**Background**

We build welding equipment and sell it through dealers to firms that weld steel frames, brackets and vehicle parts in small series. They want a robot arc welding cell with two tilting workpiece stations, so that one is loaded while the other is welded. We expect to sell 150 a year. It is a premium product: uptime counts for more than price, though price still matters.

**Goals**

- Six-axis arm with 1.8 m reach. It carries 8 kg with the centre of mass 80 mm beyond the tool face and 60 mm off its axis, and repeats within 0.15 mm.
- Each station carries 1,000 kg, fixtures included, with the centre of mass up to 130 mm off the tilt axis. It makes a half turn within 4 s.
- Fixture bolting area of at least 2.3 x 0.8 m, and a clear turning circle of 1.05 m.
- Long seams at 350 A with 1.2 mm wire.
- A knocked torch gives way and stops the robot.
- One station comes with fixtures for two 40 mm square tubes (910 and 260 mm), a bracket, a yoke and a plate. Parts are held without tools, at any tilt.

**Constraints**

- Floor space 4.2 x 5.6 m, operator controls included. Mass under 2,500 kg without workpieces.
- The cell can be moved within a hall without realigning arm and stations.
- The site supplies fence, control cabinet (200 V servo supply), welding source, wire, gas, air at 4 bar and cooling water at 3 bar.
- Light curtains stand 2.35 m from the cell's middle. Nobody inside one may be able to restart that station. Safety functions reach PL d under ISO 10218-2.
- Tool face to ISO 9409-1-40-4-M6.
- Spatter, dust and arc light, two shifts.
- We have welding, painting, sawing, printing, turning, sheet work and milling up to 2.5 m. Suppliers offer castings, forgings, mouldings, extrusions, gears, springs and electronics.

The designer's answer:

## What the brief asks of the steel

A station's load weighs 9,810 N. At 130 mm off the axis it needs 9,810 x 0.13 = 1,275 N m just to be held. At the tool face, 8 kg lies hypot(105 + 80, 60) = 194 mm from the bend axis, which gives 15 N m. The arm must reach both stations while a worker stands at one of them, so arc light, welding current and restarting shape the layout as much as load does.

## Two stations round one arm

| Choice | Taken | Rejected, and why |
|---|---|---|
| Stations | One on each side of the arm | A turntable: one more drive and bearing carry two loaded frames, and welding stops while it turns |
| Ground | One welded H chassis | Separate pedestals: each move means realigning and reteaching |
| Frame support | Drive at one end, bearing at the other | A cantilever: 1,000 kg at half of 2.3 m puts 11 kN m on the reducer |
| Accurate seats | Resin cast after welding | Milling: the 3.7 m chassis and 3.0 m frames exceed our 2.5 m |
| Torch hose | Outside the wrist | A hollow wrist: a 32 mm hose needs larger bend and twist drives |

The tilt axes lie 1,050 mm from the arm's axis and 950 mm high. Welding curtains hang 430 mm from the middle. Folds included, they leave about 600 mm of radius for turning work.

## Turning a tonne

Each frame is 3,000 x 960 mm, of 120 x 80 x 6 mm hollow section. Taken as two simply supported rails over 3.28 m, each sees 4,905 x 3.28 / 8 = 2,010 N m. With the frame on edge that is 2,010,000 / 53,800 = 37 MPa, with about 5 mm of sag from an evenly spread load. The 50 mm tail shaft sees 4,905 x 75 / 12,270 = 30 MPa from the rated load.

A 14.3 N m motor and a 171:1 reducer turn the frame. The motor runs at 15 x 171 = 2,565 rpm for 90 degrees/s.

## Lining up what no mill takes

The headstock is a small weldment that can be milled whole. It stands on three jack screws, is aimed at the tail bearing, and then 5 mm of resin is poured under it. The arm's bed and the joint behind each head plate are 3 mm of resin.

Welding current must not cross the bearings. Laminate sheets of 3 mm and bushed bolts isolate both ends of the frame, and a sprung brush on the tail shaft takes the return.

## Six axes, and what each has left

The lever from shoulder to wrist point is 680 + hypot(947, 130) = 1,636 mm. Loads marked * rest on estimated link masses.

| Axis | Needs, N m | Motor x ratio, N m | Rated, N m |
|---|---|---|---|
| Swing | acceleration only | 7.16 x 119.8 = 858 | 700 |
| Shoulder | about 700* | 7.16 x 121 = 866 | 730 |
| Elbow | about 200* | 3.18 x 121 = 385 | 320 |
| Roll | 15 + wrist | 0.64 x 80 = 51 | 35 |
| Bend | 15 + wrist body | 0.32 x 80 = 26 | 19 |
| Twist | 78.5 x 0.06 = 4.7 | 0.32 x 50 = 16 | 5.4 |
| Tilt | 1,275 | 14.3 x 171 = 2,445 | 1,500 |

Cycloidal reducers carry the heavy axes and strain wave units the wrist. Their own main bearings carry the links, with a ball bearing on the wrist body's far side. The upper arm is a hollow casting about 175 mm wide at its waist and 82 mm deep, with 12 mm walls. There 700 N m gives only about 3 MPa, so strength does not set the wall.

## Six cables through a turning joint

The swing turns 170 degrees each way. Cable rated for 360 degrees/m needs 170 / 360 = 0.47 m of free length. The bundle lies in one slack turn in the base and then rises through the centre tube, so about 1.18 m lies free between two clips: 170 / 1.18 = 144 degrees/m. Friction in the base may make this uneven.

## A torch that carries 350 A and gives way

The neck's current tube is copper, 14 mm outside and 12 mm inside: 350 / 40.8 = 8.6 A/mm². Water runs out and back between it and the gas tube.

Behind the torch, air on a 52 mm piston presses three balls into cones with 850 N, and a spring adds about 66 N. The piston tips over two balls at a 10 mm lever, so it yields at about 9 N m. A switch under it then stops the robot.

## Pieces at 150 a year

This volume pays for patterns, but hardly for dies or moulds.

| Pieces | Material | Process, and what it asks |
|---|---|---|
| Base, swing housing | Cast iron | Sand cast: 1.5 degree draft, 3 mm stock on milled faces |
| Upper arm, elbow, forearm, wrist housing, their cast covers | Aluminium A356 | Sand cast, the hollow links over cores, then milled |
| Wrist body, roll flange | Aluminium 6061-T6 | Milled; turned |
| Lids, motor collar | Aluminium 5052-H32 | Laser-cut |
| Roll and cross shafts, centre tube, tool flange | C45; 42CrMo4 for the cross shaft | Turned |
| Spur gears | 42CrMo4 | Hobbed, induction-hardened, bore ground |
| Chassis, headstocks | S235 | Plates cut and welded; headstock milled whole |
| Frames | S235 | Hollow section mitred and welded; threaded strips inside |
| Fixtures | S235, with one C45 pin; mostly bare and oiled | Laser-cut and welded; they carry current |
| Hoods, feeder cover | ABS | Printed: flat face on the bed |
| Torch body, feeder plate, insulators | Phenolic laminate | Turned or milled |
| Neck | Copper, brass, PTFE | Soldered straight, bent as one |

## Bought parts and lines

We buy the braked servos with absolute encoders, reducers, belts, mitre gears, tail bearings, toggle clamps, valves, feed motor, curtains and safety sensors. Hose pack and wire conduit plug into a stand on the chassis and lie there in loops. Station cables run inside the chassis.

## Assembly and service

1. Weld the chassis, drill its seats through jigs, paint it and cast the arm's bed.
2. Build the swing housing upside down, add the base, then draw in and clip the harness while the base is open below.
3. Add shoulder drive, upper arm, elbow and forearm, then the wrist built on the bench.
4. Set the arm down, drive in two dowels and fit four M16 screws. Add torch and feeder.
5. Fit headstocks and frames and pour their resin. Add fixtures, curtains and buttons.

Grease nipples and drains are reached from outside or under lids. Renewing the harness means taking off at least the connector panel and the shoulder motor.

## Check against the brief

| Target | Verdict |
|---|---|
| Load one station, weld at the other | Missed. The layout allows it, and two sensors tell which station the arm faces, but the curtains dip to about 1.32 m at the arm, while a seam can lie 950 + 525 = 1,475 mm high, in plain view of a worker standing at the other station, so loading there during welding is not yet safe. Before release, each curtain must be made to rise above that line of sight, clear of the hose pack, while its station is loaded, with the arc locked until it is up. For eyes 1,750 mm high and 500 mm beyond the tilt axis, that line passes the worker's curtain at 1,475 + 275 x 1,480 / 2,600 = 1,632 mm, above even the ends of its rope at 1,556 mm, so the rope must rise too. The full height, the lift's guides and drive, its room beside arm and hose pack, and the sensing for the lock have to be worked out. Arc light over them is then to be tested. The model still has the low curtains, without this lift or lock |
| Reach 1.8 m | Met as rounded: 1,796 mm |
| 8 kg at the stated offset | Wrist met at rest, with twist at 4.7 of 5.4 N m and bend at about 15 + 1 = 16 of 19, as some 2 kg of wrist body, twist drive and flange lie about 50 mm out; shoulder to be tested, about 700 of 730 N m at full stretch, once the links are weighed and that sum is redone |
| Repeat within 0.15 mm | To be tested |
| Tool face to ISO 9409-1-40-4-M6 | Met: four M6 on a 40 mm circle, 25 mm recess, 6 mm dowel hole |
| Spatter and dust, two shifts | To be tested |
| 1,000 kg, 130 mm off | Drive met: 1,275 of 1,500 N m. The frame's bending reverses with each half turn, so the fatigue life of its welds is still to be worked out |
| Half turn in 4 s | Met: 180 / 90 = 2 s at speed, plus a short ramp. Even with all the load at the turning circle's rim, peak torque needs only 1,000 x 0.525² x 1.57 / (3,900 - 1,275) = 0.16 s for it, and the frame adds little |
| Bolting area | Met: 2,610 x 880 mm between outer holes |
| Turning circle 1.05 m | Met: about 1.2 m |
| 350 A, long seams | Torch heating to be tested |
| Torch gives way | About 9 N m; to be tested |
| Parts held at any tilt | No tools needed: all are toggle clamps. Tubes and bracket met, with at least two 2.5 kN clamps each against 50 N or so for the heaviest, the 5 kg bracket. Yoke and plate each hang off-centre on one 6 kN clamp, so upside down they are to be tested |
| Floor 4.2 x 5.6 m | Met: 3.74 x 5.08 m over feet and buttons |
| Under 2,500 kg | About 2,100 kg estimated; to be weighed |
| Moved without realigning | One chassis; to be tested after a lift |
| No restart from inside | Not shown: the ready button stands 2,520 mm out and faces away, but that is only 170 mm beyond the light curtain at 2,350. A hand through the curtain blocks the restart; the curtain's height and the fence beside it must be set so that none reaches the button over or round it |
| PL d | To be assessed |
| Price | Not costed |
| Uptime | Open: life of drives and harness, and service times, have to be worked out. Whether a new harness can be laid in its loop through the panel window, or the arm must be lifted off, is to be tried |

These weak spots stay open. The buyer has yet to say whether the first three suit the work:

- The outermost frame holes lie 2.0 m from the arm's axis, so the torch must lean outward there.
- The outside torch hose limits roll and twist to its slack.
- A heavy load makes the frame sag, so seams are taught with the load on.
- The harness twist needs a type test.

design.py (build123d, millimetres) builds the pieces and their assembly, and ends with product, the parts list, where each made piece names the folder of its shop programs. Its other words: bodies: what moves as one, the first standing still; joins: how the copies of a body hold; joints: a tree, each at 0 in the pose drawn; stops: copies that meet at the end of a range; couples: gears, screws, belts and cables; followers: pushed along until they touch; springs: their two ends; cables: drawn only; order: each copy with the way it comes from, and how far; show: about six seconds of the product at work; stands: false if it is held, hung or bolted down; mounted: what a wall, door or bench holds; carries: the load of its use; yearly: how many are made in a year; spec: the ratings, loads, sizes and flows of such a product; drives: what moves each axis; tools: tool points with their payload. Part 1 of 6:

FILE: design.py
"""Arc welding cell: a six-axis arm of 1.8 m reach between two tilting frames on an H chassis."""
import contextlib
import functools
import math
from collections import defaultdict, namedtuple

from build123d import *


# ==== Words for machined features
X, Y, Z = Vector(1, 0, 0), Vector(0, 1, 0), Vector(0, 0, 1)
UP = (Align.CENTER, Align.CENTER, Align.MIN)
PITCH = {3: 0.5, 4: 0.7, 5: 0.8, 6: 1, 8: 1.25, 10: 1.5, 12: 1.75, 16: 2, 18: 1, 22: 1.5}  # ISO metric coarse; M18 and M22 fine
CLEAR = {3: 3.4, 4: 4.5, 5: 5.5, 6: 6.6, 8: 9, 10: 11, 12: 13.5, 16: 17.5}  # ISO 273 medium
DRAFT = 1.5
STOCK = 3  # on cast faces that are machined
LEAD = 0.5  # lead-in chamfer
EDGE_BREAK = 0.5  # at 45 degrees, on the cut edges that a hand meets, of pieces too large to tumble
PLAY, PILOT_PLAY = 0.04, 0.08  # comes off a shaft or spigot that slips into its bore, and off a large pilot
RING_GRIP = 0.02  # of a seat on a bearing's outer ring
PRESS_GRIP = 0.03  # of a bore on a pin or bush that is pressed in
SLOT_PLAY, SLOT_FLOAT = 0.02, 1  # round a dowel, across its slot and along it
DIMPLE_D, ORIGIN_PIN, ORIGIN_KEY = 4.5, 8, 6
KEYS = {3: (3, 1.8, 1.4), 4: (4, 2.5, 1.8), 6: (6, 3.5, 2.8), 8: (7, 4, 3.3)}  # DIN 6885, by width: height, depth in the shaft, depth in the hub
Cut = namedtuple("Cut", "kind spots out d depth more", defaults=[None])  # out: the way out of the metal


def polar(r, angle, about=(0, 0)):
    return about[0] + r * math.cos(math.radians(angle)), about[1] + r * math.sin(math.radians(angle))


def facing(at, out, turn=0):
    """The place at a point whose z axis looks along out."""
    across = Y if abs(out.X) > 0.9 else X
    return Plane(Vector(at), x_dir=across - out * across.dot(out), z_dir=out).location * Rot(0, 0, turn)


def ring(centre, out, circle, count, start=0):
    return [(facing(centre, out) * Pos(*polar(circle / 2, start + 360 * k / count))).position for k in range(count)]


def at_x(x, spots):
    return [Vector(x, y, z) for y, z in spots]


def at_y(y, spots):
    return [Vector(x, y, z) for x, z in spots]


def at_z(z, spots):
    return [Vector(x, y, z) for x, y in spots]


def grid(us, vs):
    return [(u, v) for u in us for v in vs]


def oblong(u0, u1, v0, v1, r=0):
    return [(u, v, r) if r else (u, v) for u, v in ((u0, v0), (u1, v0), (u1, v1), (u0, v1))]


def holes(spots, out, d, depth):
    return Cut("drill", spots, out, d, depth)


def sinks(spots, out, d, height):
    """Counterbores or spot faces, by the middles of their floors."""
    return Cut("sink", [Vector(p) + out * height for p in spots], out, d, height)


def countersunk(spots, out, m, depth):
    return Cut("countersunk", spots, out, CLEAR[m], depth, 2.24 * m)  # for ISO 10642


def dimple(spot, out, d=DIMPLE_D):
    """The seat of a cone-point screw."""
    return Cut("countersunk", [spot], out, 2.5, d / 2 - 0.65, d)


def slanted(mouth, end, d):
    """A hole drilled from one point to another."""
    way = Vector(mouth) - Vector(end)
    return holes([Vector(mouth) + way.normalized() * LEAD], way.normalized(), d, way.length + LEAD)


def taps(spots, out, m, depth, through=False):
    return Cut("tap", spots, out, m, depth, through)


def reamed(spots, out, d, depth, through=False):
    return Cut("ream", spots, out, d, depth, through)


def hole_and_slot(spots, d, thickness):
    """Through a plate that slips over two dowels. The reamed hole places it; the slot points at the hole and only clocks it, whatever the dowels' distance."""
    hole, slot = at_z(thickness, spots)
    size = [d + (SLOT_FLOAT if apart else SLOT_PLAY) for apart in (slot.X - hole.X, slot.Y - hole.Y)]
    return {"dowel hole": reamed([hole], Z, d, thickness + LEAD, True), "dowel slot": Cut("slot", [slot], Z, min(size), thickness + LEAD, size)}


def seat(mouth, out, d, depth):
    """A fitting bore with a lead-in."""
    return Cut("seat", [mouth], out, d, depth)


def recess(mouth, out, d, depth):
    return Cut("recess", [mouth], out, d, depth)


def pad(floor, out, d, height=2 * STOCK):
    """A round face, cleared to that height."""
    return Cut("pad", [Vector(floor) + out * height], out, d, height)


def flat(floor, out, size, height=2 * STOCK, corner=11):
    """An oblong face or window, cleared to that height."""
    return Cut("flat", [Vector(floor) + out * height], out, 2 * corner, height, size)


def spigot(end, out, d, length, shoulder):
    return Cut("spigot", [end], out, d, length, shoulder)


def gland(mouth, out, motor):
    """Round a motor's pilot, for an O-ring of 2 mm cord that its flange squeezes by 20%."""
    return recess(mouth, out, motor.pilot + 5.4, 1.6)


def keyway(middle, out, width, length):
    """For a round-ended key in a shaft that lies along z."""
    return Cut("keyway", [middle], out, width, KEYS[width][1], length)


def key_top(shaft, width):
    """How far a key's back stands from the axis."""
    return shaft / 2 + KEYS[width][0] - KEYS[width][1]


def origin_hole(mouth, out, depth, through=False, d=ORIGIN_PIN):
    """One of a pair that lies along a joint's axis. One ground pin passes both only when the axis stands at zero, and the encoder is set there."""
    return reamed([mouth], out, d, depth, through)


def origin_slot(floor, out, size, height):
    """One of a pair across a joint's seam, which one ground key enters only at zero."""
    return flat(floor, out, size, height, ORIGIN_KEY / 2)


def grease_ports(name, centre, room, **ports):
    """Threads for an inlet, a vent or a drain, each (way out, radius of its mouth), drilled on into a round grease room."""
    cuts = {}
    for word, (out, r) in ports.items():
        cuts[f"{name} {word}"] = taps([Vector(centre) + out * r], out, 8 if word == "drain" else 6, 9)
        cuts[f"{name} {word} way"] = holes([Vector(centre) + out * (r - 9)], out, 4, r - 8 - room / 2)
    return cuts


def carrier_drain(name, spot, face, sunk, rim):
    """A pocket in the seat of a carrier, before its grease way, and a way from there to a plug in the rim."""
    out, level = Vector(spot.X, spot.Y).normalized(), Z * spot.Z - face * sunk
    return {f"{name} pocket": holes([spot], face, 10, sunk + 6), f"{name} drain": taps([level + out * rim], out, 12, 18),
            f"{name} drain way": holes([level + out * (rim - 21)], out, 10, rim - 21 - math.hypot(spot.X, spot.Y))}


def about_y(angle):
    """A way square to the y axis, that many degrees up from x."""
    x, z = polar(1, angle)
    return Vector(x, 0, z)


def spokes(count):
    """Ways square to the x axis, evenly spaced."""
    return [Vector(0, *polar(1, (k + 0.5) * 360 / count)) for k in range(count)]


# ==== Axes. Each link has x forward, y to the arm's left and z up when the upper arm stands and the forearm lies
FOOT_Z = 700  # top of the arm's bed
SHOULDER_X, SHOULDER_Z = 160, 500
UPPER_ARM = 680
ELBOW_OFFSET = 130
FOREARM = 947  # reach: 160 + 680 + hypot(947, 130) = 1796
FLANGE_X = 105  # from the wrist point
FRAME_X, STATION_Y, STATION_Z = 30, 1050, 950
POSE = {"swing": 3, "shoulder": -20.5, "elbow": 8.5, "roll": 0, "bend": 101, "twist": 0, "near tilt": 32, "far tilt": 0}
RANGE = {"swing": (-170, 170), "shoulder": (-90, 165), "elbow": (-180, 85), "roll": (-270, 270), "bend": (-110, 130),
         "twist": (-400, 400), "near tilt": (-180, 180), "far tilt": (-180, 180)}  # about y, positive is downward

# ==== Bought drive units
Servo = namedtuple("Servo", "square flange pilot pilot_h circle m screws shaft shaft_l key key_l stator brake encoder socket")
SERVO_3000 = Servo(130, 12, 110, 6, 145, 8, 4, 24, 55, 8, 35, 150, 28, 30, 24)  # 14.3 N m, 43 peak, 3000 rpm
SERVO_1500 = Servo(130, 12, 110, 6, 145, 8, 4, 22, 55, 8, 35, 122, 28, 30, 24)  # 7.16 N m, 21.5 peak, 3500 rpm
SERVO_1000 = Servo(100, 10, 95, 3, 115, 8, 4, 19, 55, 6, 35, 108, 27, 28, 20)  # 3.18 N m, 9.55 peak, 5000 rpm
SERVO_200 = Servo(60, 6, 50, 3, 70, 4, 4, 11, 30, 4, 20, 52, 29, 16, 7)  # 0.64 N m, 1.91 peak, 5000 rpm
SERVO_100 = Servo(40, 6, 30, 3, 46, 4, 2, 8, 25, 3, 12, 54, 32, 15, 6)  # 0.32 N m, 0.95 peak, 5000 rpm
Cycloid = namedtuple("Cycloid", "od flange pilot pilot_h face carrier circle m screws out_circle out_m out_screws")
CYCLOID_SWING = Cycloid(250, 30, 200, 24, 55, 176, 228, 10, 12, 140, 12, 8)
CYCLOID_SHOULDER = Cycloid(222, 28, 190, 24, 51, 166, 206, 8, 12, 130, 12, 8)
CYCLOID_ELBOW = Cycloid(190, 24, 160, 20, 45, 138, 175, 8, 12, 104, 10, 8)
CYCLOID_TILT = Cycloid(280, 32, 230, 24, 61, 200, 256, 12, 8, 150, 16, 6)
INPUT_GEAR_D = 40
SEAT_ROOM, MOTOR_WALL = 4, 14  # grease room under a reducer, and the wall between it and the motor
Wave = namedtuple("Wave", "od flange circle m screws body depth face out_d out_circle out_screws shaft bore tail")
WAVE_ROLL = Wave(115, 9, 102, 4, 12, 90, 27.5, 21, 76, 57, 12, 35, 29, 33.5)
WAVE_BEND = Wave(84, 7, 74, 3, 12, 64, 3, 19, 54, 38, 8, 8, 0, 18)
WAVE_TWIST = Wave(74, 7, 64, 3, 8, 54, 20, 19, 45, 34, 8, 8, 0, 57)
WAVE_INPUT_D, WAVE_INPUT_CIRCLE = 42, 35.5
Seal = namedtuple("Seal", "shaft seat width")
SWING_SEAL, ROLL_SEAL, CROSS_SEAL = Seal(50, 72, 8), Seal(25, 32, 4), Seal(8, 14, 4)
BELT_PITCH, BELT_W, PULLEY_TEETH, PULLEY_OD, PULLEY_L = 3, 9, 24, 22.16, 13.7  # HTD 3M
PULLEY_MID = 7.35
MITRE_TEETH, MITRE_R, MITRE_BACK, MITRE_HUB = 20, 15, 28, 22  # module 1.5
SMALL_SHAFT, SMALL_KEY, SMALL_KEY_L = 8, 3, 10  # every hub is keyed, and its set screw bears on the key


def grease_way(unit, middle, out):
    """Where a cycloidal reducer's grease way opens in its carrier's face. Inlet and drain lie on either side, so fresh grease pushes the old out."""
    return (facing(middle, out) * Pos(*polar(unit.carrier / 2 - 18, 22.5))).position


FOOT_W, FOOT_T, FOOT_BOLT = 400, 22, 168
BASE_D, BASE_H, BASE_WALL, BASE_DECK = 276, 153, 12, 26
BASE_BACK, BOX_HALF, BOX_H = -212, 86, 140  # the connector box
BOX_CEILING = BOX_H - BASE_WALL - 4
CARRIER_RECESS = 3  # centres a reducer's carrier
STOP_R, STOP_RIB, STOP_Z = 172, 50, 145  # the swing stop
# Every stop is a soft steel pin in a thick buffer. The buffer takes a slow overrun. In a crash at full speed the pin bends at 530 N m, by 25 degrees
# for 230 J, before its seat or the lug is overloaded, and is then renewed.
STOP_PIN, STOP_SEAT, SLEEVE_D, SLEEVE_L, LUG_D = 20, 36, 36, 44, 42
STOP_BORE = STOP_PIN - 0.025  # to 0.021 over: 0.012 to 0.046 tight on an m6 pin
WINDOW_Z, PANEL_T = 80, 3
PANEL_SCREWS = grid((-70, 70), (-44, 44))
TUBE_D, TUBE_BORE, TUBE_FLANGE, TUBE_FLANGE_T = 50, 43, 76, 8
TUBE_MOUTH = 52  # flared where the harness leans on it
TUBE_GROOVE = (73, 2.7, 5.3)  # root, z from, z to: O-ring 73 x 2
DECK_Z = BASE_H - CARRIER_RECESS
FOOT_SPOTS = grid((-FOOT_BOLT, FOOT_BOLT), (-FOOT_BOLT, FOOT_BOLT))
FOOT_HOLES = grid((-130, 130), (-160, 160))  # hold the casting for milling; two are then reamed for the dowels
FOOT_DOWELS, DOWEL_D, DOWEL_L, DOWEL_SEAT = FOOT_HOLES[::3], 12, 40, 18
SWING_ORIGIN = (-150, 76)
CLIP_TAB, CLIP_SIDE, CLIP_RISE, CLIP_NUT = 1.5, 21, 14.5, 5  # a harness clip's ring lies beside its screw and above its seat
BASE_CLIP = facing((-128, 20, BOX_CEILING), -Z, 155)  # holds the harness's fixed end, and aims it along the wall
BASE_CUTS = {
    "sole": flat((-6, 0, 0), -Z, (FOOT_W + 28, FOOT_W + 8)),
    "deck": pad((0, 0, BASE_H), Z, BASE_D),
    "carrier seat": seat((0, 0, BASE_H), Z, CYCLOID_SWING.carrier, CARRIER_RECESS),
    "tube seat": seat((0, 0, DECK_Z), Z, TUBE_FLANGE, TUBE_FLANGE_T),
    "cable way": recess((0, 0, DECK_Z - TUBE_FLANGE_T), Z, 60, BASE_DECK),
    "panel face": flat((BASE_BACK, 0, 70), -X, (2 * BOX_HALF + 24, BOX_H + 24), 3 * STOCK),
    "panel window": flat((BASE_BACK + 22, 0, WINDOW_Z - 2), -X, (120, 88), 22),
    "foot faces": sinks(at_z(FOOT_T - 2, FOOT_SPOTS), Z, 32, 5),
    "foot bolts": holes(at_z(0, FOOT_SPOTS), -Z, CLEAR[16], FOOT_T),
    "tooling holes": holes(at_z(0, FOOT_HOLES), -Z, 8, FOOT_T + 1),
    "dowels": reamed(at_z(0, FOOT_DOWELS), -Z, DOWEL_D, FOOT_T + 1, True),
    "carrier faces": sinks(ring((0, 0, DECK_Z - 20), -Z, CYCLOID_SWING.out_circle, 8), -Z, 22, 5),
    "carrier screws": holes(ring((0, 0, DECK_Z), Z, CYCLOID_SWING.out_circle, 8), Z, CLEAR[12], 20),
    "stop face": pad((STOP_R, 0, STOP_Z), Z, SLEEVE_D + 2, 4),
    "stop": seat((STOP_R, 0, STOP_Z), Z, STOP_BORE, STOP_SEAT),
    "panel screws": taps(at_x(BASE_BACK, [(y, WINDOW_Z + z) for y, z in PANEL_SCREWS]), -X, 5, 9),
    "swing origin": origin_hole((*SWING_ORIGIN, DECK_Z), Z, 18),
    "clip screw": taps([BASE_CLIP.position], -Z, 5, 12),
    **carrier_drain("swing", grease_way(CYCLOID_SWING, (0, 0, DECK_Z), -Z), Z, 10, BASE_D / 2 - 3.5),
}

# ==== Swing housing
SWING_SEAT, SWING_BACK = DECK_Z + CYCLOID_SWING.face, 199
SWING_PLAN = [(138, -138, 138), (138, 138, 138), (-24, 138, 120), (-196, 80, 40), (-SWING_BACK, 0, 300), (-196, -80, 40), (-24, -138, 120)]
SWING_ROOF, SWING_MOTOR_Z, GEAR_ROOM_TOP = 290, 294, 277
SWING_MODULE, CENTRE_TEETH, PINION_TEETH, BACKLASH = 2, 88, 27, 0.04  # backlash in modules
SWING_MOTOR_X = -SWING_MODULE * (CENTRE_TEETH + PINION_TEETH) / 2
GEAR_Z, GEAR_W, GEAR_BORE, GEAR_CIRCLE = 240, 18, 64, 82
ARM_Y = -115  # where both carriers meet the upper arm
SHOULDER_SEAT = ARM_Y + CYCLOID_SHOULDER.face
SHOULDER_MOTOR_Y = SHOULDER_SEAT + CYCLOID_SHOULDER.pilot_h + SEAT_ROOM + MOTOR_WALL
POST = [(-42, 280, 6), (114, 280, 20), (286, 442, 124), (286, 626, 124), (24, 626, 124)]
POST_HOLLOW = [(-29, 294, 12), (112, 294, 20), (268, 446, 100), (268, 604, 100), (30, 604, 100)]
POST_HALF, POST_WALL, POST_EYE = 60, 10, 186
# The harness's turning end is clipped inside the post's back wall, high over the centre tube. The screw is driven from outside, and lies flush
POST_CLIP_Z = 483
BACK_FOOT, BACK_TOP = at_y(0, [POST_HOLLOW[0][:2], POST_HOLLOW[-1][:2]])
BACK_POINT = BACK_FOOT + (BACK_TOP - BACK_FOOT) * ((POST_CLIP_Z - BACK_FOOT.Z) / (BACK_TOP.Z - BACK_FOOT.Z))
BACK_WALL = Plane(Pos(BACK_POINT) * Rot(0, Z.get_angle(BACK_TOP - BACK_FOOT), 0) * Rot(0, 0, -DRAFT) * facing((0, CLIP_SIDE, 0), X, 90))
POST_CLIP, POST_CLIP_HEAD = BACK_WALL.location, BACK_WALL.offset(-POST_WALL).origin
SHOULDER_STOP_R, SHOULDER_STOP_LEAD = 148, 15.5  # degrees from the lug to a pin at the end of the range
SHOULDER_STOPS = [polar(SHOULDER_STOP_R, 90 - a, (SHOULDER_X, SHOULDER_Z)) for a in (RANGE["shoulder"][0] - SHOULDER_STOP_LEAD, RANGE["shoulder"][1] + SHOULDER_STOP_LEAD)]
HARNESS_EXIT = (30, 345)
SWING_INLET = (-30, -100, SWING_ROOF - 3)
SHOULDER_ORIGIN, ELBOW_ORIGIN, ORIGIN_BOSS, ORIGIN_BOSS_Y = (140, -130), (118, 65), 28, -85  # radius and degrees about each axis
SHOULDER_BOSS = polar(*SHOULDER_ORIGIN, (SHOULDER_X, SHOULDER_Z))
# A cam under the housing's back covers the sensor on one station's side only while the arm faces the other station, from 15 to 165 degrees
CAM_T, CAM_INNER, CAM_OUTER, CAM_ANGLE, CAM_SCREWS = 5, 132, 270, 150, grid([-140], (-40, 40)) + grid([-118], (-84, 84))


def shoulder_at(y):
    return Vector(SHOULDER_X, y, SHOULDER_Z)


SWING_CUTS = {
    "sole": flat((-30, 0, SWING_SEAT), -Z, (350, 290), 3 * STOCK),
    "swing seat": seat((0, 0, SWING_SEAT), -Z, CYCLOID_SWING.pilot, 30),
    "seal seat": seat((0, 0, GEAR_ROOM_TOP - 8), -Z, SWING_SEAL.seat, 11),
    "tube way": recess((0, 0, GEAR_ROOM_TOP + 3), -Z, TUBE_D + 4, 18),
    "swing motor face": flat((SWING_MOTOR_X - 8, 0, SWING_MOTOR_Z), Z, (152, 160), 3 * STOCK),
    "swing motor seat": seat((SWING_MOTOR_X, 0, SWING_MOTOR_Z), Z, SERVO_1500.pilot, 19),
    "swing gland": gland((SWING_MOTOR_X, 0, SWING_MOTOR_Z), Z, SERVO_1500),
    "shoulder face": pad(shoulder_at(SHOULDER_SEAT), -Y, 240),
    "shoulder seat": seat(shoulder_at(SHOULDER_SEAT), -Y, CYCLOID_SHOULDER.pilot, CYCLOID_SHOULDER.pilot_h + SEAT_ROOM),
    "shoulder motor seat": seat(shoulder_at(SHOULDER_MOTOR_Y - MOTOR_WALL), -Y, SERVO_1500.pilot, MOTOR_WALL + 4),
    "harness exit": recess(at_y(-POST_HALF - 1, [HARNESS_EXIT])[0], -Y, 40, POST_WALL + 3),
    "cover face": pad(shoulder_at(POST_HALF + 2), Y, 226),
    "shoulder motor face": pad(shoulder_at(SHOULDER_MOTOR_Y), Y, 172),
    "shoulder gland": gland(shoulder_at(SHOULDER_MOTOR_Y), Y, SERVO_1500),
    "swing screws": taps(ring((0, 0, SWING_SEAT), -Z, CYCLOID_SWING.circle, 12, 15), -Z, 10, 18),
    "swing stop": seat((-STOP_R, 0, SWING_SEAT), -Z, STOP_BORE, STOP_SEAT),
    "stop lock": taps([(-SWING_BACK, 0, SWING_SEAT + STOP_SEAT / 2)], -X, 6, SWING_BACK - STOP_R - STOP_PIN / 2 + 1, True),  # this pin hangs
    "cam screws": taps(at_z(SWING_SEAT, CAM_SCREWS), -Z, 6, 14),
    "swing motor screws": taps(ring((SWING_MOTOR_X, 0, SWING_MOTOR_Z), Z, SERVO_1500.circle, 4, 45), Z, 8, 15),
    "shoulder screws": taps(ring(shoulder_at(SHOULDER_SEAT), -Y, CYCLOID_SHOULDER.circle, 12, 15), -Y, 8, 19),
    "shoulder motor screws": taps(ring(shoulder_at(SHOULDER_MOTOR_Y), Y, SERVO_1500.circle, 4, 45), Y, 8, MOTOR_WALL, True),
    "cover screws": taps(ring(shoulder_at(POST_HALF + 2), Y, 202, 4, 45), Y, 4, 7),
    "eye face": sinks([(SHOULDER_X - 18, 0, 623)], Z, 32, 5),
    "eye": taps([(SHOULDER_X - 18, 0, 623)], Z, 12, 22, True),
    "grease face": sinks([SWING_INLET], Z, 16, 3),
    "swing inlet": taps([SWING_INLET], Z, 6, 11, True),
    "swing origin": origin_hole((*SWING_ORIGIN, SWING_SEAT), -Z, 52),
    "origin pin's way": holes(at_z(SWING_ROOF, [SWING_ORIGIN]), Z, CLEAR[ORIGIN_PIN], SWING_ROOF - SWING_SEAT - 50),
    "shoulder origin": origin_hole(*at_y(ORIGIN_BOSS_Y, [SHOULDER_BOSS]), -Y, 20),
    "clip screw": countersunk([POST_CLIP_HEAD], -BACK_WALL.z_dir, 6, POST_WALL + 1),
    **grease_ports("shoulder", shoulder_at(SHOULDER_MOTOR_Y - MOTOR_WALL - SEAT_ROOM / 2), CYCLOID_SHOULDER.pilot, drain=(about_y(-30), 128)),
}
for name, point in zip(("rear", "front"), at_y(1 - POST_HALF, SHOULDER_STOPS)):
    SWING_CUTS |= {f"{name} stop face": pad(point, -Y, SLEEVE_D + 2, 4), f"{name} stop": seat(point, -Y, STOP_BORE, STOP_SEAT)}
CENTRE_TUBE = ([(TUBE_FLANGE - PLAY, 0), (TUBE_FLANGE - PLAY, TUBE_FLANGE_T), (TUBE_D, TUBE_FLANGE_T), (TUBE_D, 145)], [(TUBE_MOUTH, 0), (TUBE_BORE, TUBE_FLANGE_T), (TUBE_BORE, 145)])
Gear = namedtuple("Gear", "module teeth width bore hub length screw key")
CENTRE_GEAR = Gear(SWING_MODULE, CENTRE_TEETH, GEAR_W, GEAR_BORE, 0, GEAR_W, 0, 0)
SWING_PINION = Gear(SWING_MODULE, PINION_TEETH, 21, SERVO_1500.shaft, 42, 36, 6, SERVO_1500.key)
CENTRE_GEAR_CUTS = {"screws": holes(ring((0, 0, GEAR_W), Z, GEAR_CIRCLE, 6), Z, CLEAR[5], GEAR_W)}

# ==== Upper arm
HUB_R, HEAD_R = 112, 88  # at the shoulder and at the elbow
BACK_R, FRONT_R = 1700, 900  # the bow
ARM_INNER, ARM_OUTER, ARM_EDGE = -118, -200, 16
ARM_WALL, ARM_FLOOR = 12, 22
ARM_MID = (ARM_INNER + ARM_OUTER) / 2
ARM_LID_Y = ARM_OUTER - 3
ARM_HUBS = {"shoulder": (0, CYCLOID_SHOULDER, 188, 158), "elbow": (UPPER_ARM, CYCLOID_ELBOW, 156, 128)}  # z, reducer, pad, opening
ELBOW_LUG_R, ELBOW_LUGS = 177, (-84, -107)  # the elbow's stops, forward and back, in degrees about its axis
ARM_EARS, EAR_BACK = {"shoulder": SHOULDER_ORIGIN, "elbow": ELBOW_ORIGIN}, 3  # guide the origin pin
ARM_LUGS, LUG_Y = [(0, SHOULDER_STOP_R)] + [polar(ELBOW_LUG_R, a, (0, UPPER_ARM)) for a in ELBOW_LUGS], -82
CLIP_HEIGHTS = (300, 400, 500)  # harness clips on the front edge
# A fourth clip, on the outer face, aims the harness at the shoulder's axis, so that its loop turns outside the lid, away from the stops
HUB_CLIP_R, HUB_CLIP_ANGLE, HUB_LOOP_Y = 140, 75, -255


def bow_centre(to_hub, to_head):
    """The point in front of the upper arm at these distances from its two axes."""
    z = (to_hub ** 2 - to_head ** 2 + UPPER_ARM ** 2) / (2 * UPPER_ARM)
    return Vector(math.sqrt(to_hub ** 2 - z ** 2), z)


FRONT_CENTRE, BACK_CENTRE = bow_centre(FRONT_R + HUB_R, FRONT_R + HEAD_R), bow_centre(BACK_R - HUB_R, BACK_R - HEAD_R)


def on_front(z, y, above=0):
    """A point over the upper arm's front edge, and the way out of it."""
    out = Vector(math.sqrt(FRONT_R ** 2 - (FRONT_CENTRE.Y - z) ** 2), 0, FRONT_CENTRE.Y - z) / FRONT_R
    return Vector(FRONT_CENTRE.X, y, FRONT_CENTRE.Y) - out * (FRONT_R - above), out


ARM_DIMPLE = ARM_Y - 7  # sinks the heads of the screws that hold the casting for milling
ARM_CUTS = {"tooling holes": holes(at_y(ARM_DIMPLE, [(0, 0), (0, UPPER_ARM)]), Y, 8, ARM_FLOOR)}
for end, (z, unit, pad_d, opening) in ARM_HUBS.items():
    ARM_CUTS |= {
        f"{end} cover face": pad((0, ARM_LID_Y, z), -Y, pad_d + 6),
        f"{end} floor": pad((0, ARM_Y - ARM_FLOOR, z), -Y, opening - 2),
        f"{end} face": pad((0, ARM_Y + CARRIER_RECESS, z), Y, pad_d + 6),
        f"{end} seat": seat((0, ARM_Y + CARRIER_RECESS, z), Y, unit.carrier, CARRIER_RECESS),
        f"{end} screws": holes(ring((0, ARM_Y, z), Y, unit.out_circle, unit.out_screws), Y, CLEAR[unit.out_m], ARM_FLOOR),
        f"{end} cover screws": taps(ring((0, ARM_LID_Y, z), -Y, (pad_d + opening) / 2, 4, 45), -Y, 4, 8),
        f"{end} inlet": taps([grease_way(unit, (0, ARM_Y - ARM_FLOOR, z), -Y)], -Y, 6, 9),
        f"{end} inlet way": holes([grease_way(unit, (0, ARM_Y - ARM_FLOOR + 9, z), -Y)], -Y, 4, ARM_FLOOR - 9),
        f"{end} origin": origin_hole(*at_y(ARM_Y, [polar(*ARM_EARS[end], (0, z))]), Y, ARM_Y - ARM_MID + EAR_BACK + 1, True),
    }
for k, lug in enumerate(at_y(LUG_Y, ARM_LUGS)):
    ARM_CUTS[f"lug {k + 1}"] = pad(lug, Y, 38)
CLIP_SEATS = [on_front(z, ARM_MID) for z in CLIP_HEIGHTS]
for k, (point, out) in enumerate(CLIP_SEATS):
    ARM_CUTS[f"clip screw {k + 1}"] = taps([point], out, 5, ARM_WALL + 1, True)
HUB_CLIP = facing(*at_y(ARM_OUTER, [polar(HUB_CLIP_R, HUB_CLIP_ANGLE)]), -Y, HUB_CLIP_ANGLE + 180)
ARM_CUTS["hub clip screw"] = taps([HUB_CLIP.position], -Y, 5, ARM_WALL + 1, True)

# ==== Elbow housing and its covers
ELBOW_R, TUB_TOP, TUB_RIM, TUB_WALL = 105, 84, 62, 12
TUB = [(-ELBOW_R, TUB_TOP, 78), (-ELBOW_R, -ELBOW_R, ELBOW_R), (24, -ELBOW_R, 100), (203, -16, 24), (203, TUB_TOP, 20)]
TUB_SCREWS = [(-99, 0), (-70, -70), (0, -99), (110, -55.5), (197, 20), (170, 78), (70, 78), (-27, 78)]
ELBOW_SEAT = ARM_Y + CYCLOID_ELBOW.face
ELBOW_MOTOR_Y = ELBOW_SEAT + CYCLOID_ELBOW.pilot_h + SEAT_ROOM + MOTOR_WALL
BARREL_D, BARREL_BACK, BARREL_FRONT = 138, 28, 266
ROLL_SEAT = 249
ROLL_GEAR = Gear(1, 64, 12, 27, 42, 24, 5, 4)
ROLL_PINION = Gear(1, 40, 14, SERVO_200.shaft, 27, 24, 4, SERVO_200.key)
ROLL_MOTOR_Y = ROLL_GEAR.module * (ROLL_GEAR.teeth + ROLL_PINION.teeth) / 2
ROLL_GEAR_X = BARREL_BACK + 17
ROLL_BORE, ROLL_BEARING_X = 37, BARREL_BACK + 7  # H7: the outer ring of the 6805 floats, and the reducer holds the shaft endwise
FEEDER_PAD_Z, FEEDER_PAD_SCREWS = 202, grid((78, 112), (-14, 19))
JUNCTION_AT, BOARD_W, BOARD_H, BOARD_T = (138, 32), 64, 56, 1.6
BOARD = oblong(-BOARD_W / 2, BOARD_W / 2, -BOARD_H / 2, BOARD_H / 2)
BOARD_SCREWS = grid((4 - BOARD_W / 2, BOARD_W / 2 - 4), (4 - BOARD_H / 2, BOARD_H / 2 - 4))
JUNCTION_SCREWS = [(JUNCTION_AT[0] + u, JUNCTION_AT[1] + v) for u, v in BOARD_SCREWS]
POWER_PLUG_AT, ELBOW_EARTH = (80, -24), (88, 14)  # the block stands 7 clear of the harness entry, and a peg clocks it
PLUG_COLUMNS, PLUG_ROW, PLUG_H, PLUG_PEG = (-18, -6, 6, 18), 15, 24, 7
ELBOW_STOPS = {"front": polar(175, ELBOW_LUGS[0] + RANGE["elbow"][1] + 12.8), "rear": polar(190, ELBOW_LUGS[1] + RANGE["elbow"][0] - 12)}
HOOD_SCREWS = [(-34, 128), (-8, 176), (11, 176), (26, 176)]
TUB_FLOOR = ELBOW_MOTOR_Y - 9
ELBOW_BOSS, ROLL_ORIGIN_R = at_y(ELBOW_SEAT, [polar(*ELBOW_ORIGIN)])[0], 62
HARNESS_ENTRY, HOOD_WAY = Vector(122, TUB_FLOOR, -26), Vector(-22, 14, TUB_TOP)


def roll_at(x, y=0):
    return Vector(x, y, ELBOW_OFFSET)


ELBOW_CUTS = {
    "rim": flat((49, TUB_RIM, -13), Y, (330, 2 * (TUB_TOP + 15))),
    "motor face": pad((0, ELBOW_MOTOR_Y, 0), Y, 138, STOCK + 1),
    "elbow gland": gland((0, ELBOW_MOTOR_Y, 0), Y, SERVO_1000),
    "reducer face": pad((0, ELBOW_SEAT, 0), -Y, 2 * ELBOW_R + 4),
    "reducer seat": seat((0, ELBOW_SEAT, 0), -Y, CYCLOID_ELBOW.pilot, CYCLOID_ELBOW.pilot_h + SEAT_ROOM),
    "motor seat": seat((0, ELBOW_MOTOR_Y - MOTOR_WALL, 0), -Y, SERVO_1000.pilot, MOTOR_WALL + 1),
    "front": pad(roll_at(BARREL_FRONT), X, BARREL_D + 6),
    "roll recess": recess(roll_at(BARREL_FRONT), X, WAVE_ROLL.od + 3, BARREL_FRONT - ROLL_SEAT),
    "roll seat": seat(roll_at(ROLL_SEAT), X, WAVE_ROLL.body, 32),
    "back": flat((BARREL_BACK, 10, 156), -X, (180, 102), 8),
    "roll motor face": flat((BARREL_BACK, ROLL_MOTOR_Y + 4, 119.5), -X, (88, 40), 8),
    "tool way": recess(roll_at(-20), -X, 56, 40),
    "bearing seat": seat(roll_at(BARREL_BACK), -X, ROLL_BORE, MOTOR_WALL + 3),
    "roll motor seat": seat(roll_at(BARREL_BACK, ROLL_MOTOR_Y), -X, SERVO_200.pilot, MOTOR_WALL + 3),
    "roll gland": gland(roll_at(BARREL_BACK, ROLL_MOTOR_Y), -X, SERVO_200),
    "harness entry": recess(HARNESS_ENTRY - Y, -Y, 26, TUB_WALL + 3),
    "feeder pad": flat((95, 0, FEEDER_PAD_Z), Z, (84, 84)),
    "cable way": recess(HOOD_WAY + Z, Z, 26, TUB_WALL + 5),
    "cover screws": taps(at_y(TUB_RIM, TUB_SCREWS), Y, 4, 9),
    "motor screws": taps(ring((0, ELBOW_MOTOR_Y, 0), Y, SERVO_1000.circle, 4, 45), Y, 8, MOTOR_WALL, True),
    "board faces": sinks(at_y(ELBOW_MOTOR_Y + 2, JUNCTION_SCREWS), Y, 11, 3),
    "board posts": taps(at_y(ELBOW_MOTOR_Y + 2, JUNCTION_SCREWS), Y, 3, 7),
    "plug face": sinks(at_y(ELBOW_MOTOR_Y + 2, [POWER_PLUG_AT]), Y, 22, 3),
    "plug screw": taps(at_y(ELBOW_MOTOR_Y + 2, [POWER_PLUG_AT]), Y, 4, 7),
    "plug peg": holes(at_y(ELBOW_MOTOR_Y + 2, [polar(PLUG_PEG, 0, POWER_PLUG_AT)]), Y, 3.2, 5),
    "earth face": sinks(at_y(ELBOW_MOTOR_Y + 2, [ELBOW_EARTH]), Y, 28, 3),
    "earth": taps(at_y(ELBOW_MOTOR_Y + 2, [ELBOW_EARTH]), Y, 5, 9),
    "reducer screws": taps(ring((0, ELBOW_SEAT, 0), -Y, CYCLOID_ELBOW.circle, 12, 15), -Y, 8, 18),
    "roll screws": taps(ring(roll_at(ROLL_SEAT), X, WAVE_ROLL.circle, WAVE_ROLL.screws), X, 4, 9),
    "roll motor screws": taps(ring(roll_at(BARREL_BACK, ROLL_MOTOR_Y), -X, SERVO_200.circle, 4, 45), -X, 4, 9),
    "hood screws": taps(at_x(BARREL_BACK, HOOD_SCREWS), -X, 4, 9),
    "feeder screws": taps(at_z(FEEDER_PAD_Z, FEEDER_PAD_SCREWS), Z, 8, 13),
    "roll inlet": taps([roll_at(130, -BARREL_D / 2 - 1)], -Y, 6, 21, True),
    "roll drain": taps([roll_at(96, BARREL_D / 2)], Y, 8, 20, True),
    "knock-out": holes(at_y(ELBOW_SEAT - STOCK, [ELBOW_STOPS["front"]]), -Y, 8, STOP_SEAT + 10),  # behind the stop's pin; it also holds the casting for milling
    "boss face": pad(ELBOW_BOSS, -Y, ORIGIN_BOSS + 4),
    "elbow origin": origin_hole(ELBOW_BOSS, -Y, 16),
    "roll origin": origin_slot(roll_at(BARREL_FRONT - 8) + Z * ROLL_ORIGIN_R, Z, (26, ORIGIN_KEY), 8),
    **grease_ports("elbow", (0, ELBOW_MOTOR_Y - MOTOR_WALL - SEAT_ROOM / 2, 0), CYCLOID_ELBOW.pilot, drain=(about_y(210), ELBOW_R - 2.5), vent=(-X, ELBOW_R - 2.5)),
}
for name, point in zip(ELBOW_STOPS, at_y(ELBOW_SEAT, ELBOW_STOPS.values())):
    ELBOW_CUTS |= {f"{name} stop face": pad(point, -Y, 52), f"{name} stop": seat(point, -Y, STOP_BORE, STOP_SEAT)}
COVER_WALL, COVER_FLANGE, COVER_RISE, DOME_RISE, DOME_D, DOME_AT = 4, 6, 42, 80, 156, (-4, -9)
ELBOW_COVER_CUTS = {
    "joint face": flat((49, TUB_RIM, -10), -Y, (330, 210)),
    "screw faces": sinks(at_y(TUB_RIM + COVER_FLANGE - 1, TUB_SCREWS), Y, 8, 3),
    "screws": holes(at_y(TUB_RIM, TUB_SCREWS), -Y, CLEAR[4], COVER_FLANGE),
}
HOOD = [(-80, TUB_TOP + 1), (BARREL_BACK, TUB_TOP + 1), (BARREL_BACK, 170), (-80, 163, 12)]
HOOD_Y, HOOD_WALL, HOOD_LUG, HOOD_EXIT = (-26, 88), 3, 4, (-80, 2, 138)

# ==== Roll drive and forearm: z runs along the roll axis in the turned pieces
ROLL_FACE = ROLL_SEAT + WAVE_ROLL.face
FOREARM_ROOT, FOREARM_END, SPIGOT_L = 286, 690, 22
ROOT_SPIGOT, WRIST_SPIGOT, SPIGOT_PLAY, ROOT_DOWEL_R, WRIST_DOWEL_R = 108, 72, 0.06, 59.5, 40.5  # both spigots are H7/f7
FOREARM_LINE = [(130, FOREARM_ROOT - STOCK), (128, 312, 120), (99, 428, 500), (90, FOREARM_END + STOCK)]  # diameter, x, blend
FOREARM_WALL = 8
CABLE_TUBE_D, CABLE_TUBE_WALL, CABLE_TUBE_L, CABLE_TUBE_SEAT = 16, 1, 262, 12
# The bush carries the tube's rear end, and the lip seal that shuts the roll gears' grease room on the shaft's tail
BUSH_SEAL_Z, BUSH_L, ROLL_TAIL = 2, 6.5, 5.4
TUBE_BUSH = ([(40, -2), (40, 0), (ROLL_BORE + 2 * PRESS_GRIP, 0), (ROLL_BORE + 2 * PRESS_GRIP, BUSH_L)],
             [(CABLE_TUBE_D + 0.2, -2), (CABLE_TUBE_D + 0.2, 1), (28, 1), (28, BUSH_SEAL_Z), (ROLL_SEAL.seat, BUSH_SEAL_Z), (ROLL_SEAL.seat, BUSH_L)])
ROLL_SHAFT_L, ROLL_COLLAR = ROLL_SEAT - WAVE_ROLL.tail - ROLL_BEARING_X, ROLL_GEAR_X + ROLL_GEAR.length - ROLL_BEARING_X
ROLL_SHAFT = ([(ROLL_SEAL.shaft - 0.1, -ROLL_TAIL), (ROLL_SEAL.shaft - 0.1, -0.5), (25.01, 0), (25.01, 7), (ROLL_GEAR.bore - 0.02, 7), (ROLL_GEAR.bore - 0.02, ROLL_COLLAR),
               (29.6, ROLL_COLLAR), (29.6, ROLL_SHAFT_L - 6), (48, ROLL_SHAFT_L - 6), (48, ROLL_SHAFT_L + 3)],
              [(19, -ROLL_TAIL), (19, ROLL_SHAFT_L), (WAVE_INPUT_D, ROLL_SHAFT_L), (WAVE_INPUT_D, ROLL_SHAFT_L + 3)])
ROLL_SHAFT_CUTS = {"keyway": keyway((ROLL_GEAR.bore / 2, 0, ROLL_COLLAR - 9), X, ROLL_GEAR.key, 16),
                   "screws": holes(ring((0, 0, ROLL_SHAFT_L), Z, WAVE_INPUT_CIRCLE, 6), Z, CLEAR[3], 6)}
RING_W, ROLL_WEB = FOREARM_ROOT - ROLL_FACE, 14
# The forearm slips cold onto both spigots, and a dowel in each shoulder lines up the screws. Tightened, they draw wall and spigot together all round,
# so neither joint has play; with them out, it slips off again.
ROLL_FLANGE = ([(130, -2), (130, RING_W), (ROOT_SPIGOT - SPIGOT_PLAY, RING_W), (ROOT_SPIGOT - SPIGOT_PLAY, RING_W + SPIGOT_L)],
               [(WAVE_ROLL.out_d, -2), (WAVE_ROLL.out_d, 0), (CABLE_TUBE_D + 0.1, 0), (CABLE_TUBE_D + 0.1, CABLE_TUBE_SEAT),
                (CABLE_TUBE_D - 2 * CABLE_TUBE_WALL, CABLE_TUBE_SEAT), (CABLE_TUBE_D - 2 * CABLE_TUBE_WALL, ROLL_WEB), (84, ROLL_WEB), (84, RING_W + SPIGOT_L)])
ROLL_FLANGE_CUTS = {"screws": holes(ring((0, 0, ROLL_WEB), Z, WAVE_ROLL.out_circle, WAVE_ROLL.out_screws), Z, CLEAR[4], ROLL_WEB),
                    "dowel": reamed([(ROOT_DOWEL_R, 0, RING_W)], Z, 4, 8), "roll origin": origin_slot((0, ROLL_ORIGIN_R, 4), Y, (ORIGIN_KEY, 20), 4)}
FOREARM_CUTS = {
    "root": pad((FOREARM_ROOT, 0, 0), -X, 138),
    "root seat": seat((FOREARM_ROOT, 0, 0), -X, ROOT_SPIGOT, SPIGOT_L + 2),
    "end": pad((FOREARM_END, 0, 0), X, 98),
    "end seat": seat((FOREARM_END, 0, 0), X, WRIST_SPIGOT, SPIGOT_L + 2),
    "root dowel": holes([(FOREARM_ROOT, ROOT_DOWEL_R, 0)], -X, 4.1, 7),
    "end dowel": holes([(FOREARM_END, WRIST_DOWEL_R, 0)], X, 4.1, 7),
}
ROOT_SCREWS = [(X * (FOREARM_ROOT + SPIGOT_L / 2) + way * 64.3, way) for way in spokes(8)]
END_SCREWS = [(X * (FOREARM_END - SPIGOT_L / 2) + way * 45.1, way) for way in spokes(6)]
for k, (point, way) in enumerate(ROOT_SCREWS + END_SCREWS):
    FOREARM_CUTS[f"screw {k + 1}"] = countersunk([point], way, 6, 11)
for k, way in enumerate(Vector(w.Y, w.Z, 0) for w in spokes(8)):
    ROLL_FLANGE_CUTS[f"forearm screw {k + 1}"] = taps([Z * (RING_W + SPIGOT_L / 2) + way * (ROOT_SPIGOT / 2)], way, 6, 13, True)

# ==== Wrist, about the wrist point
WRIST_R, WRIST_HALF, FORK_HALF, WRIST_BACK = 53, 46, 39, -200
WRIST_SIDE = [(WRIST_BACK, -WRIST_R, 32), (WRIST_R, -WRIST_R, WRIST_R), (WRIST_R, WRIST_R, WRIST_R), (WRIST_BACK, WRIST_R, 32)]
WRIST_NECK = FOREARM_END - FOREARM
FORK = [(-55, 0, 30), (-128, -85, 8), (85, -85, 8), (85, 85, 8), (-71, 85, 8)]
WRIST_COVER_H, WRIST_COVER_EDGE, WRIST_COVER_GRIP = 30, 16, 19
WRIST_COVER_SCREWS = grid((-50, -138), (-43, 43))
WRIST_BAND, WRIST_BOSS, WRIST_BAND_H = oblong(-178, 0, -24, 24, 20), 66, 4  # raised along the belt and round the bend axis
BEND_MOTOR_X, TWIST_MOTOR_X = -114, -162  # belts of 300 and 396
MOTOR_PLATE_T, MOTOR_PLATE_SCREW = 4, 35
PULLEY_Y = 57
BODY_HALF, BODY_R, TWIST_SEAT, NOSE_X = 37.5, 42, 70, 44
BEND_ORIGIN_X, BEND_ORIGIN_PIN = 47, 4  # under the left cover
BEND_FACE = WRIST_HALF + WAVE_BEND.flange - WAVE_BEND.face
TRUNNION_Y, TRUNNION_D, TRUNNION_CIRCLE = -31, 64, 56.5
# The 6810 is pressed into a cap and slides on the trunnion, so it floats, and comes off with the cap to free the trunnion's screws
CHEEK_T, BEARING_CAP_D, BEARING_CAP_T, BEARING_CAP_CIRCLE = WRIST_HALF - FORK_HALF, 72, 3, 81
BEARING_CAP = ([(89, -BEARING_CAP_T), (89, 0), (BEARING_CAP_D - 0.02, 0), (BEARING_CAP_D - 0.02, CHEEK_T)],
               [(52, -BEARING_CAP_T), (52, -0.5), (61, -0.5), (61, 0), (65 - RING_GRIP / 2, 0), (65 - RING_GRIP / 2, CHEEK_T)])
BEARING_CAP_CUTS = {"screws": holes(ring((0, 0, -BEARING_CAP_T), -Z, BEARING_CAP_CIRCLE, 4, 45), -Z, CLEAR[3], BEARING_CAP_T)}
WRIST_CUTS = {
    "left face": flat((-75, WRIST_HALF, 0), Y, (280, 124)),
    "right face": flat((-75, -WRIST_HALF, 0), -Y, (280, 124)),
    "cap seat": seat((0, -WRIST_HALF, 0), -Y, BEARING_CAP_D, 9),
    "reducer seat": seat((0, WRIST_HALF, 0), Y, WAVE_BEND.body, 9),
    "end": pad((WRIST_NECK - SPIGOT_L, 0, 0), -X, 98),
    "spigot": spigot((WRIST_NECK - SPIGOT_L, 0, 0), -X, WRIST_SPIGOT - SPIGOT_PLAY, SPIGOT_L, 98),
    "reducer screws": taps(ring((0, WRIST_HALF, 0), Y, WAVE_BEND.circle, WAVE_BEND.screws), Y, 3, 8, True),
    "cap screws": taps(ring((0, -WRIST_HALF, 0), -Y, BEARING_CAP_CIRCLE, 4, 45), -Y, 3, 8, True),
    "dowel": reamed([(WRIST_NECK, WRIST_DOWEL_R, 0)], -X, 4, 8),
    "bend origin": origin_hole((BEND_ORIGIN_X, WRIST_HALF, 0), Y, CHEEK_T + 1, True, BEND_ORIGIN_PIN),
}
for name, hand, x in (("left", 1, BEND_MOTOR_X), ("right", -1, TWIST_MOTOR_X)):
    WRIST_CUTS |= {f"{name} cover screws": taps(at_y(hand * WRIST_HALF, WRIST_COVER_SCREWS[:2]), Y * hand, 4, 8, True),
                   f"{name} rear cover screws": taps(at_y(hand * WRIST_HALF, WRIST_COVER_SCREWS[2:]), Y * hand, 4, 8),
                   f"{name} plate screws": taps(at_y(hand * WRIST_HALF, grid([x], (-MOTOR_PLATE_SCREW, MOTOR_PLATE_SCREW))), Y * hand, 4, 9)}
for k, way in enumerate(spokes(6)):
    WRIST_CUTS[f"forearm screw {k + 1}"] = taps([X * (WRIST_NECK - SPIGOT_L / 2) + way * (WRIST_SPIGOT / 2)], way, 6, 11, True)
WRIST_COVER_CUTS = {
    "joint face": flat((-75, 0, 0), -Y, (280, 124)),
    "screw faces": sinks(at_y(WRIST_COVER_GRIP, WRIST_COVER_SCREWS), Y, 8, WRIST_COVER_H - WRIST_COVER_GRIP),
    "screws": holes(at_y(0, WRIST_COVER_SCREWS), -Y, CLEAR[4], WRIST_COVER_GRIP + 1),
}
MOTOR_PLATE = [(23, -22, 3), (23, 22, 3), (9, 42, 3), (-9, 42, 3), (-23, 22, 3), (-23, -22, 3), (-9, -42, 3), (9, -42, 3)]
MOTOR_PLATE_CUTS = {"motor screws": taps(ring((0, 0, 0), -Z, SERVO_100.circle, 2, 45), -Z, 4, MOTOR_PLATE_T, True)}
BODY_SIDE = [(-BODY_R, -BODY_R, BODY_R), (12, -BODY_R, 60), (NOSE_X, -BODY_HALF - 1, 60), (TWIST_SEAT, -BODY_HALF - 1),
             (TWIST_SEAT, BODY_HALF + 1), (NOSE_X, BODY_HALF + 1, 60), (12, BODY_R, 60), (-BODY_R, BODY_R, BODY_R)]

BODY_CUTS = {
    "trunnion seat": seat((0, -BODY_HALF, 0), -Y, TRUNNION_D, BODY_HALF + TRUNNION_Y),
    "gear room": recess((0, TRUNNION_Y, 0), -Y, 46, BEND_FACE - 7 - TRUNNION_Y),
    "output seat": seat((0, BODY_HALF, 0), Y, WAVE_BEND.out_d, BODY_HALF - BEND_FACE),
    "nose": spigot((TWIST_SEAT, 0, 0), X, WAVE_TWIST.od, TWIST_SEAT - NOSE_X, 112),
    "reducer seat": seat((TWIST_SEAT, 0, 0), X, WAVE_TWIST.body, WAVE_TWIST.depth + 2),
    "gear way": recess((TWIST_SEAT - WAVE_TWIST.depth - 2, 0, 0), X, 36, 36),
    "trunnion screws": taps(ring((0, TRUNNION_Y, 0), -Y, TRUNNION_CIRCLE, 6, 30), -Y, 3, 7),
    "output screws": holes(ring((0, BEND_FACE, 0), Y, WAVE_BEND.out_circle, WAVE_BEND.out_screws), Y, CLEAR[3], 7),
    "reducer screws": taps(ring((TWIST_SEAT, 0, 0), X, WAVE_TWIST.circle, WAVE_TWIST.screws), X, 3, 7),
    "grease inlet": taps([(0, 0, BODY_R)], Z, 8, 20, True),
    "grease drain": taps([(0, 0, -BODY_R)], -Z, 8, 20, True),
    "bend origin": origin_hole((BEND_ORIGIN_X, BODY_HALF, 0), Y, 7, d=BEND_ORIGIN_PIN),
    "twist origin": origin_slot((NOSE_X + 2, 0, 33), Z, (26, ORIGIN_KEY), 8),
}
TRUNNION_L, SEAT_688 = PULLEY_Y + TRUNNION_Y, 16 - RING_GRIP / 2
CROSS_SEAL_Z = TRUNNION_L - 6 - CROSS_SEAL.width  # a lip seal behind the outer bearing keeps the mitre gears' grease off the belt
TRUNNION = ([(TRUNNION_D - PLAY, 0), (TRUNNION_D - PLAY, 7.5), (54, 7.5), (54, 8), (49.99, 8), (49.99, 16), (28, 16), (28, TRUNNION_L - 0.5)],
            [(SEAT_688, 0), (SEAT_688, 5), (12, 5), (12, CROSS_SEAL_Z), (CROSS_SEAL.seat, CROSS_SEAL_Z), (CROSS_SEAL.seat, TRUNNION_L - 5.7),
             (CROSS_SEAL.seat + 0.4, TRUNNION_L - 5), (SEAT_688, TRUNNION_L - 5), (SEAT_688, TRUNNION_L - 0.5)])
TRUNNION_CUTS = {"screw faces": sinks(ring((0, 0, 4), Z, TRUNNION_CIRCLE, 6, 30), Z, 6, 4),
                 "screws": holes(ring((0, 0, 4), Z, TRUNNION_CIRCLE, 6, 30), Z, CLEAR[3], 4)}
CROSS_SHAFT = ([(7.99, 13), (7.99, MITRE_BACK), (10.5, MITRE_BACK), (10.5, -TRUNNION_Y), (7.99, -TRUNNION_Y), (7.99, 71)],)
CROSS_SHAFT_CUTS = {name: keyway((SMALL_SHAFT / 2, 0, z), X, SMALL_KEY, SMALL_KEY_L) for name, z in (("gear keyway", MITRE_BACK - 7), ("pulley keyway", PULLEY_Y + 7))}
TWIST_FACE = TWIST_SEAT + WAVE_TWIST.face
FLANGE_T = FLANGE_X - TWIST_FACE
TOOL_FLANGE = ([(63, -2), (63, FLANGE_T - 6), (50, FLANGE_T - 6), (50, FLANGE_T)],
               [(WAVE_TWIST.out_d, -2), (WAVE_TWIST.out_d, 0), (20, 0), (20, FLANGE_T - 6), (25, FLANGE_T - 6), (25, FLANGE_T)])
TOOL_CIRCLE = 40  # ISO 9409-1-40-4-M6
TOOL_FLANGE_CUTS = {
    "screw faces": sinks(ring((0, 0, 7), Z, WAVE_TWIST.out_circle, 8, 22.5), Z, 6, FLANGE_T - 7),
    "screws": holes(ring((0, 0, 7), Z, WAVE_TWIST.out_circle, 8, 22.5), Z, CLEAR[3], 7),
    "tool screws": taps(ring((0, 0, FLANGE_T), Z, TOOL_CIRCLE, 4, 45), Z, 6, 10),
    "dowel": reamed([(TOOL_CIRCLE / 2, 0, FLANGE_T)], Z, 6, 7),
    "twist origin": origin_slot((28, 0, 4), X, (ORIGIN_KEY, 20), 4),
}

# ==== Connector panel on the base (x across, y up, z outward)
PANEL = oblong(-80, 80, -52, 52, 6)
Socket = namedtuple("Socket", "flange rear front screw")
SOCKETS = {"Signal socket": Socket(34, 24, 28, 13), "Power socket": Socket(57.2, 47.6, 50.8, 22.2)}  # the larger is shell 32 of MIL-DTL-5015
PANEL_SOCKETS = {"Power socket": [(-34, 17.5)], "Signal socket": [(-34, -29)]}
BATTERY_AT, POST_H, PANEL_EARTH, LUG_T, LUG_REACH = 25, 10, (14, -35), 1, 9
CELL_PEGS = [(-23.25, 11), (23.25, -1)]  # of the AA holder, Keystone 2460


def socket_holes(sockets):
    return [(SOCKETS[name].rear + 0.5, spots) for name, spots in sockets.items()]


def socket_screws(sockets):
    return [(x + s, y + s) for name, spots in sockets.items() for x, y in spots for s in (-SOCKETS[name].screw, SOCKETS[name].screw)]


PANEL_CUTS = {"posts": taps(at_z(0, [(BATTERY_AT + u, v) for u, v in BOARD_SCREWS]), -Z, 3, PANEL_T, True),
              "sockets": taps(at_z(0, socket_screws(PANEL_SOCKETS)), -Z, 3, PANEL_T, True)}

# ==== Pneumatic release and torch: z runs from the tool flange to the work, x toward the torch
# Air at 4 bar holds the piston's three balls in their cones with 9.5 N m, or 25 N at the tip; without air the spring keeps the piston up.
# A harder knock tips or pushes the piston back, and the switch under it stops the robot.
RELEASE_D, RELEASE_BORE, ADAPTER_T, CYLINDER_L, CAP_T, TIE_CIRCLE = 70, 52, 14, 40, 30, 61
PISTON_T, STEM_D, STEM_L, BALL_D, BALL_CIRCLE, SEAT_GAP = 12, 26, 36, 6, 40, 1
FLOOR_T, FLOOR_H, FLOOR_PILOT, ADAPTER_GRIP, CAP_GRIP = 6, 17, 3, 7.5, 16
CAP_Z = ADAPTER_T + FLOOR_T + CYLINDER_L
PISTON_Z, RELEASE_STROKE = CAP_Z - SEAT_GAP - PISTON_T, STEM_L - SEAT_GAP - CAP_T
ADAPTER = ([(25 - PLAY, -4), (25 - PLAY, 0), (RELEASE_D, 0), (RELEASE_D, ADAPTER_T)], [(18, -4), (18, ADAPTER_T)])
AIR_WAY, LEAD_WAY, LEAD_Z = Vector(*polar(1, 45)), Vector(*polar(1, -22.5)), 7
ADAPTER_CUTS = {"screw faces": sinks(ring((0, 0, ADAPTER_GRIP), Z, TOOL_CIRCLE, 4, 45), Z, 10.4, ADAPTER_T - ADAPTER_GRIP),
                "screws": holes(ring((0, 0, ADAPTER_GRIP), Z, TOOL_CIRCLE, 4, 45), Z, CLEAR[6], ADAPTER_GRIP),
                "tie screws": taps(ring((0, 0, ADAPTER_T), Z, TIE_CIRCLE, 4), Z, 4, 9.5),
                "dowel": holes([(TOOL_CIRCLE / 2, 0, 0)], -Z, 6.1, 7),
                "switch lead": holes([LEAD_WAY * (RELEASE_D / 2) + Z * LEAD_Z], LEAD_WAY, 4, 27)}
RELEASE_FLOOR = ([(18 - PLAY, -FLOOR_PILOT), (18 - PLAY, 0), (RELEASE_D, 0), (RELEASE_D, FLOOR_T), (RELEASE_BORE - PLAY, FLOOR_T), (RELEASE_BORE - PLAY, FLOOR_H)],)
FLOOR_GROOVE, PISTON_GROOVE = (47, 10.5, 14.5), (47, 4, 8)  # O-rings 47 x 3
RELEASE_FLOOR_CUTS = {"switch": taps([(0, 0, -FLOOR_PILOT)], -Z, 8, FLOOR_PILOT + FLOOR_H, True),
                      "tie screws": holes(ring((0, 0, 0), -Z, TIE_CIRCLE, 4), -Z, CLEAR[4], FLOOR_T)}
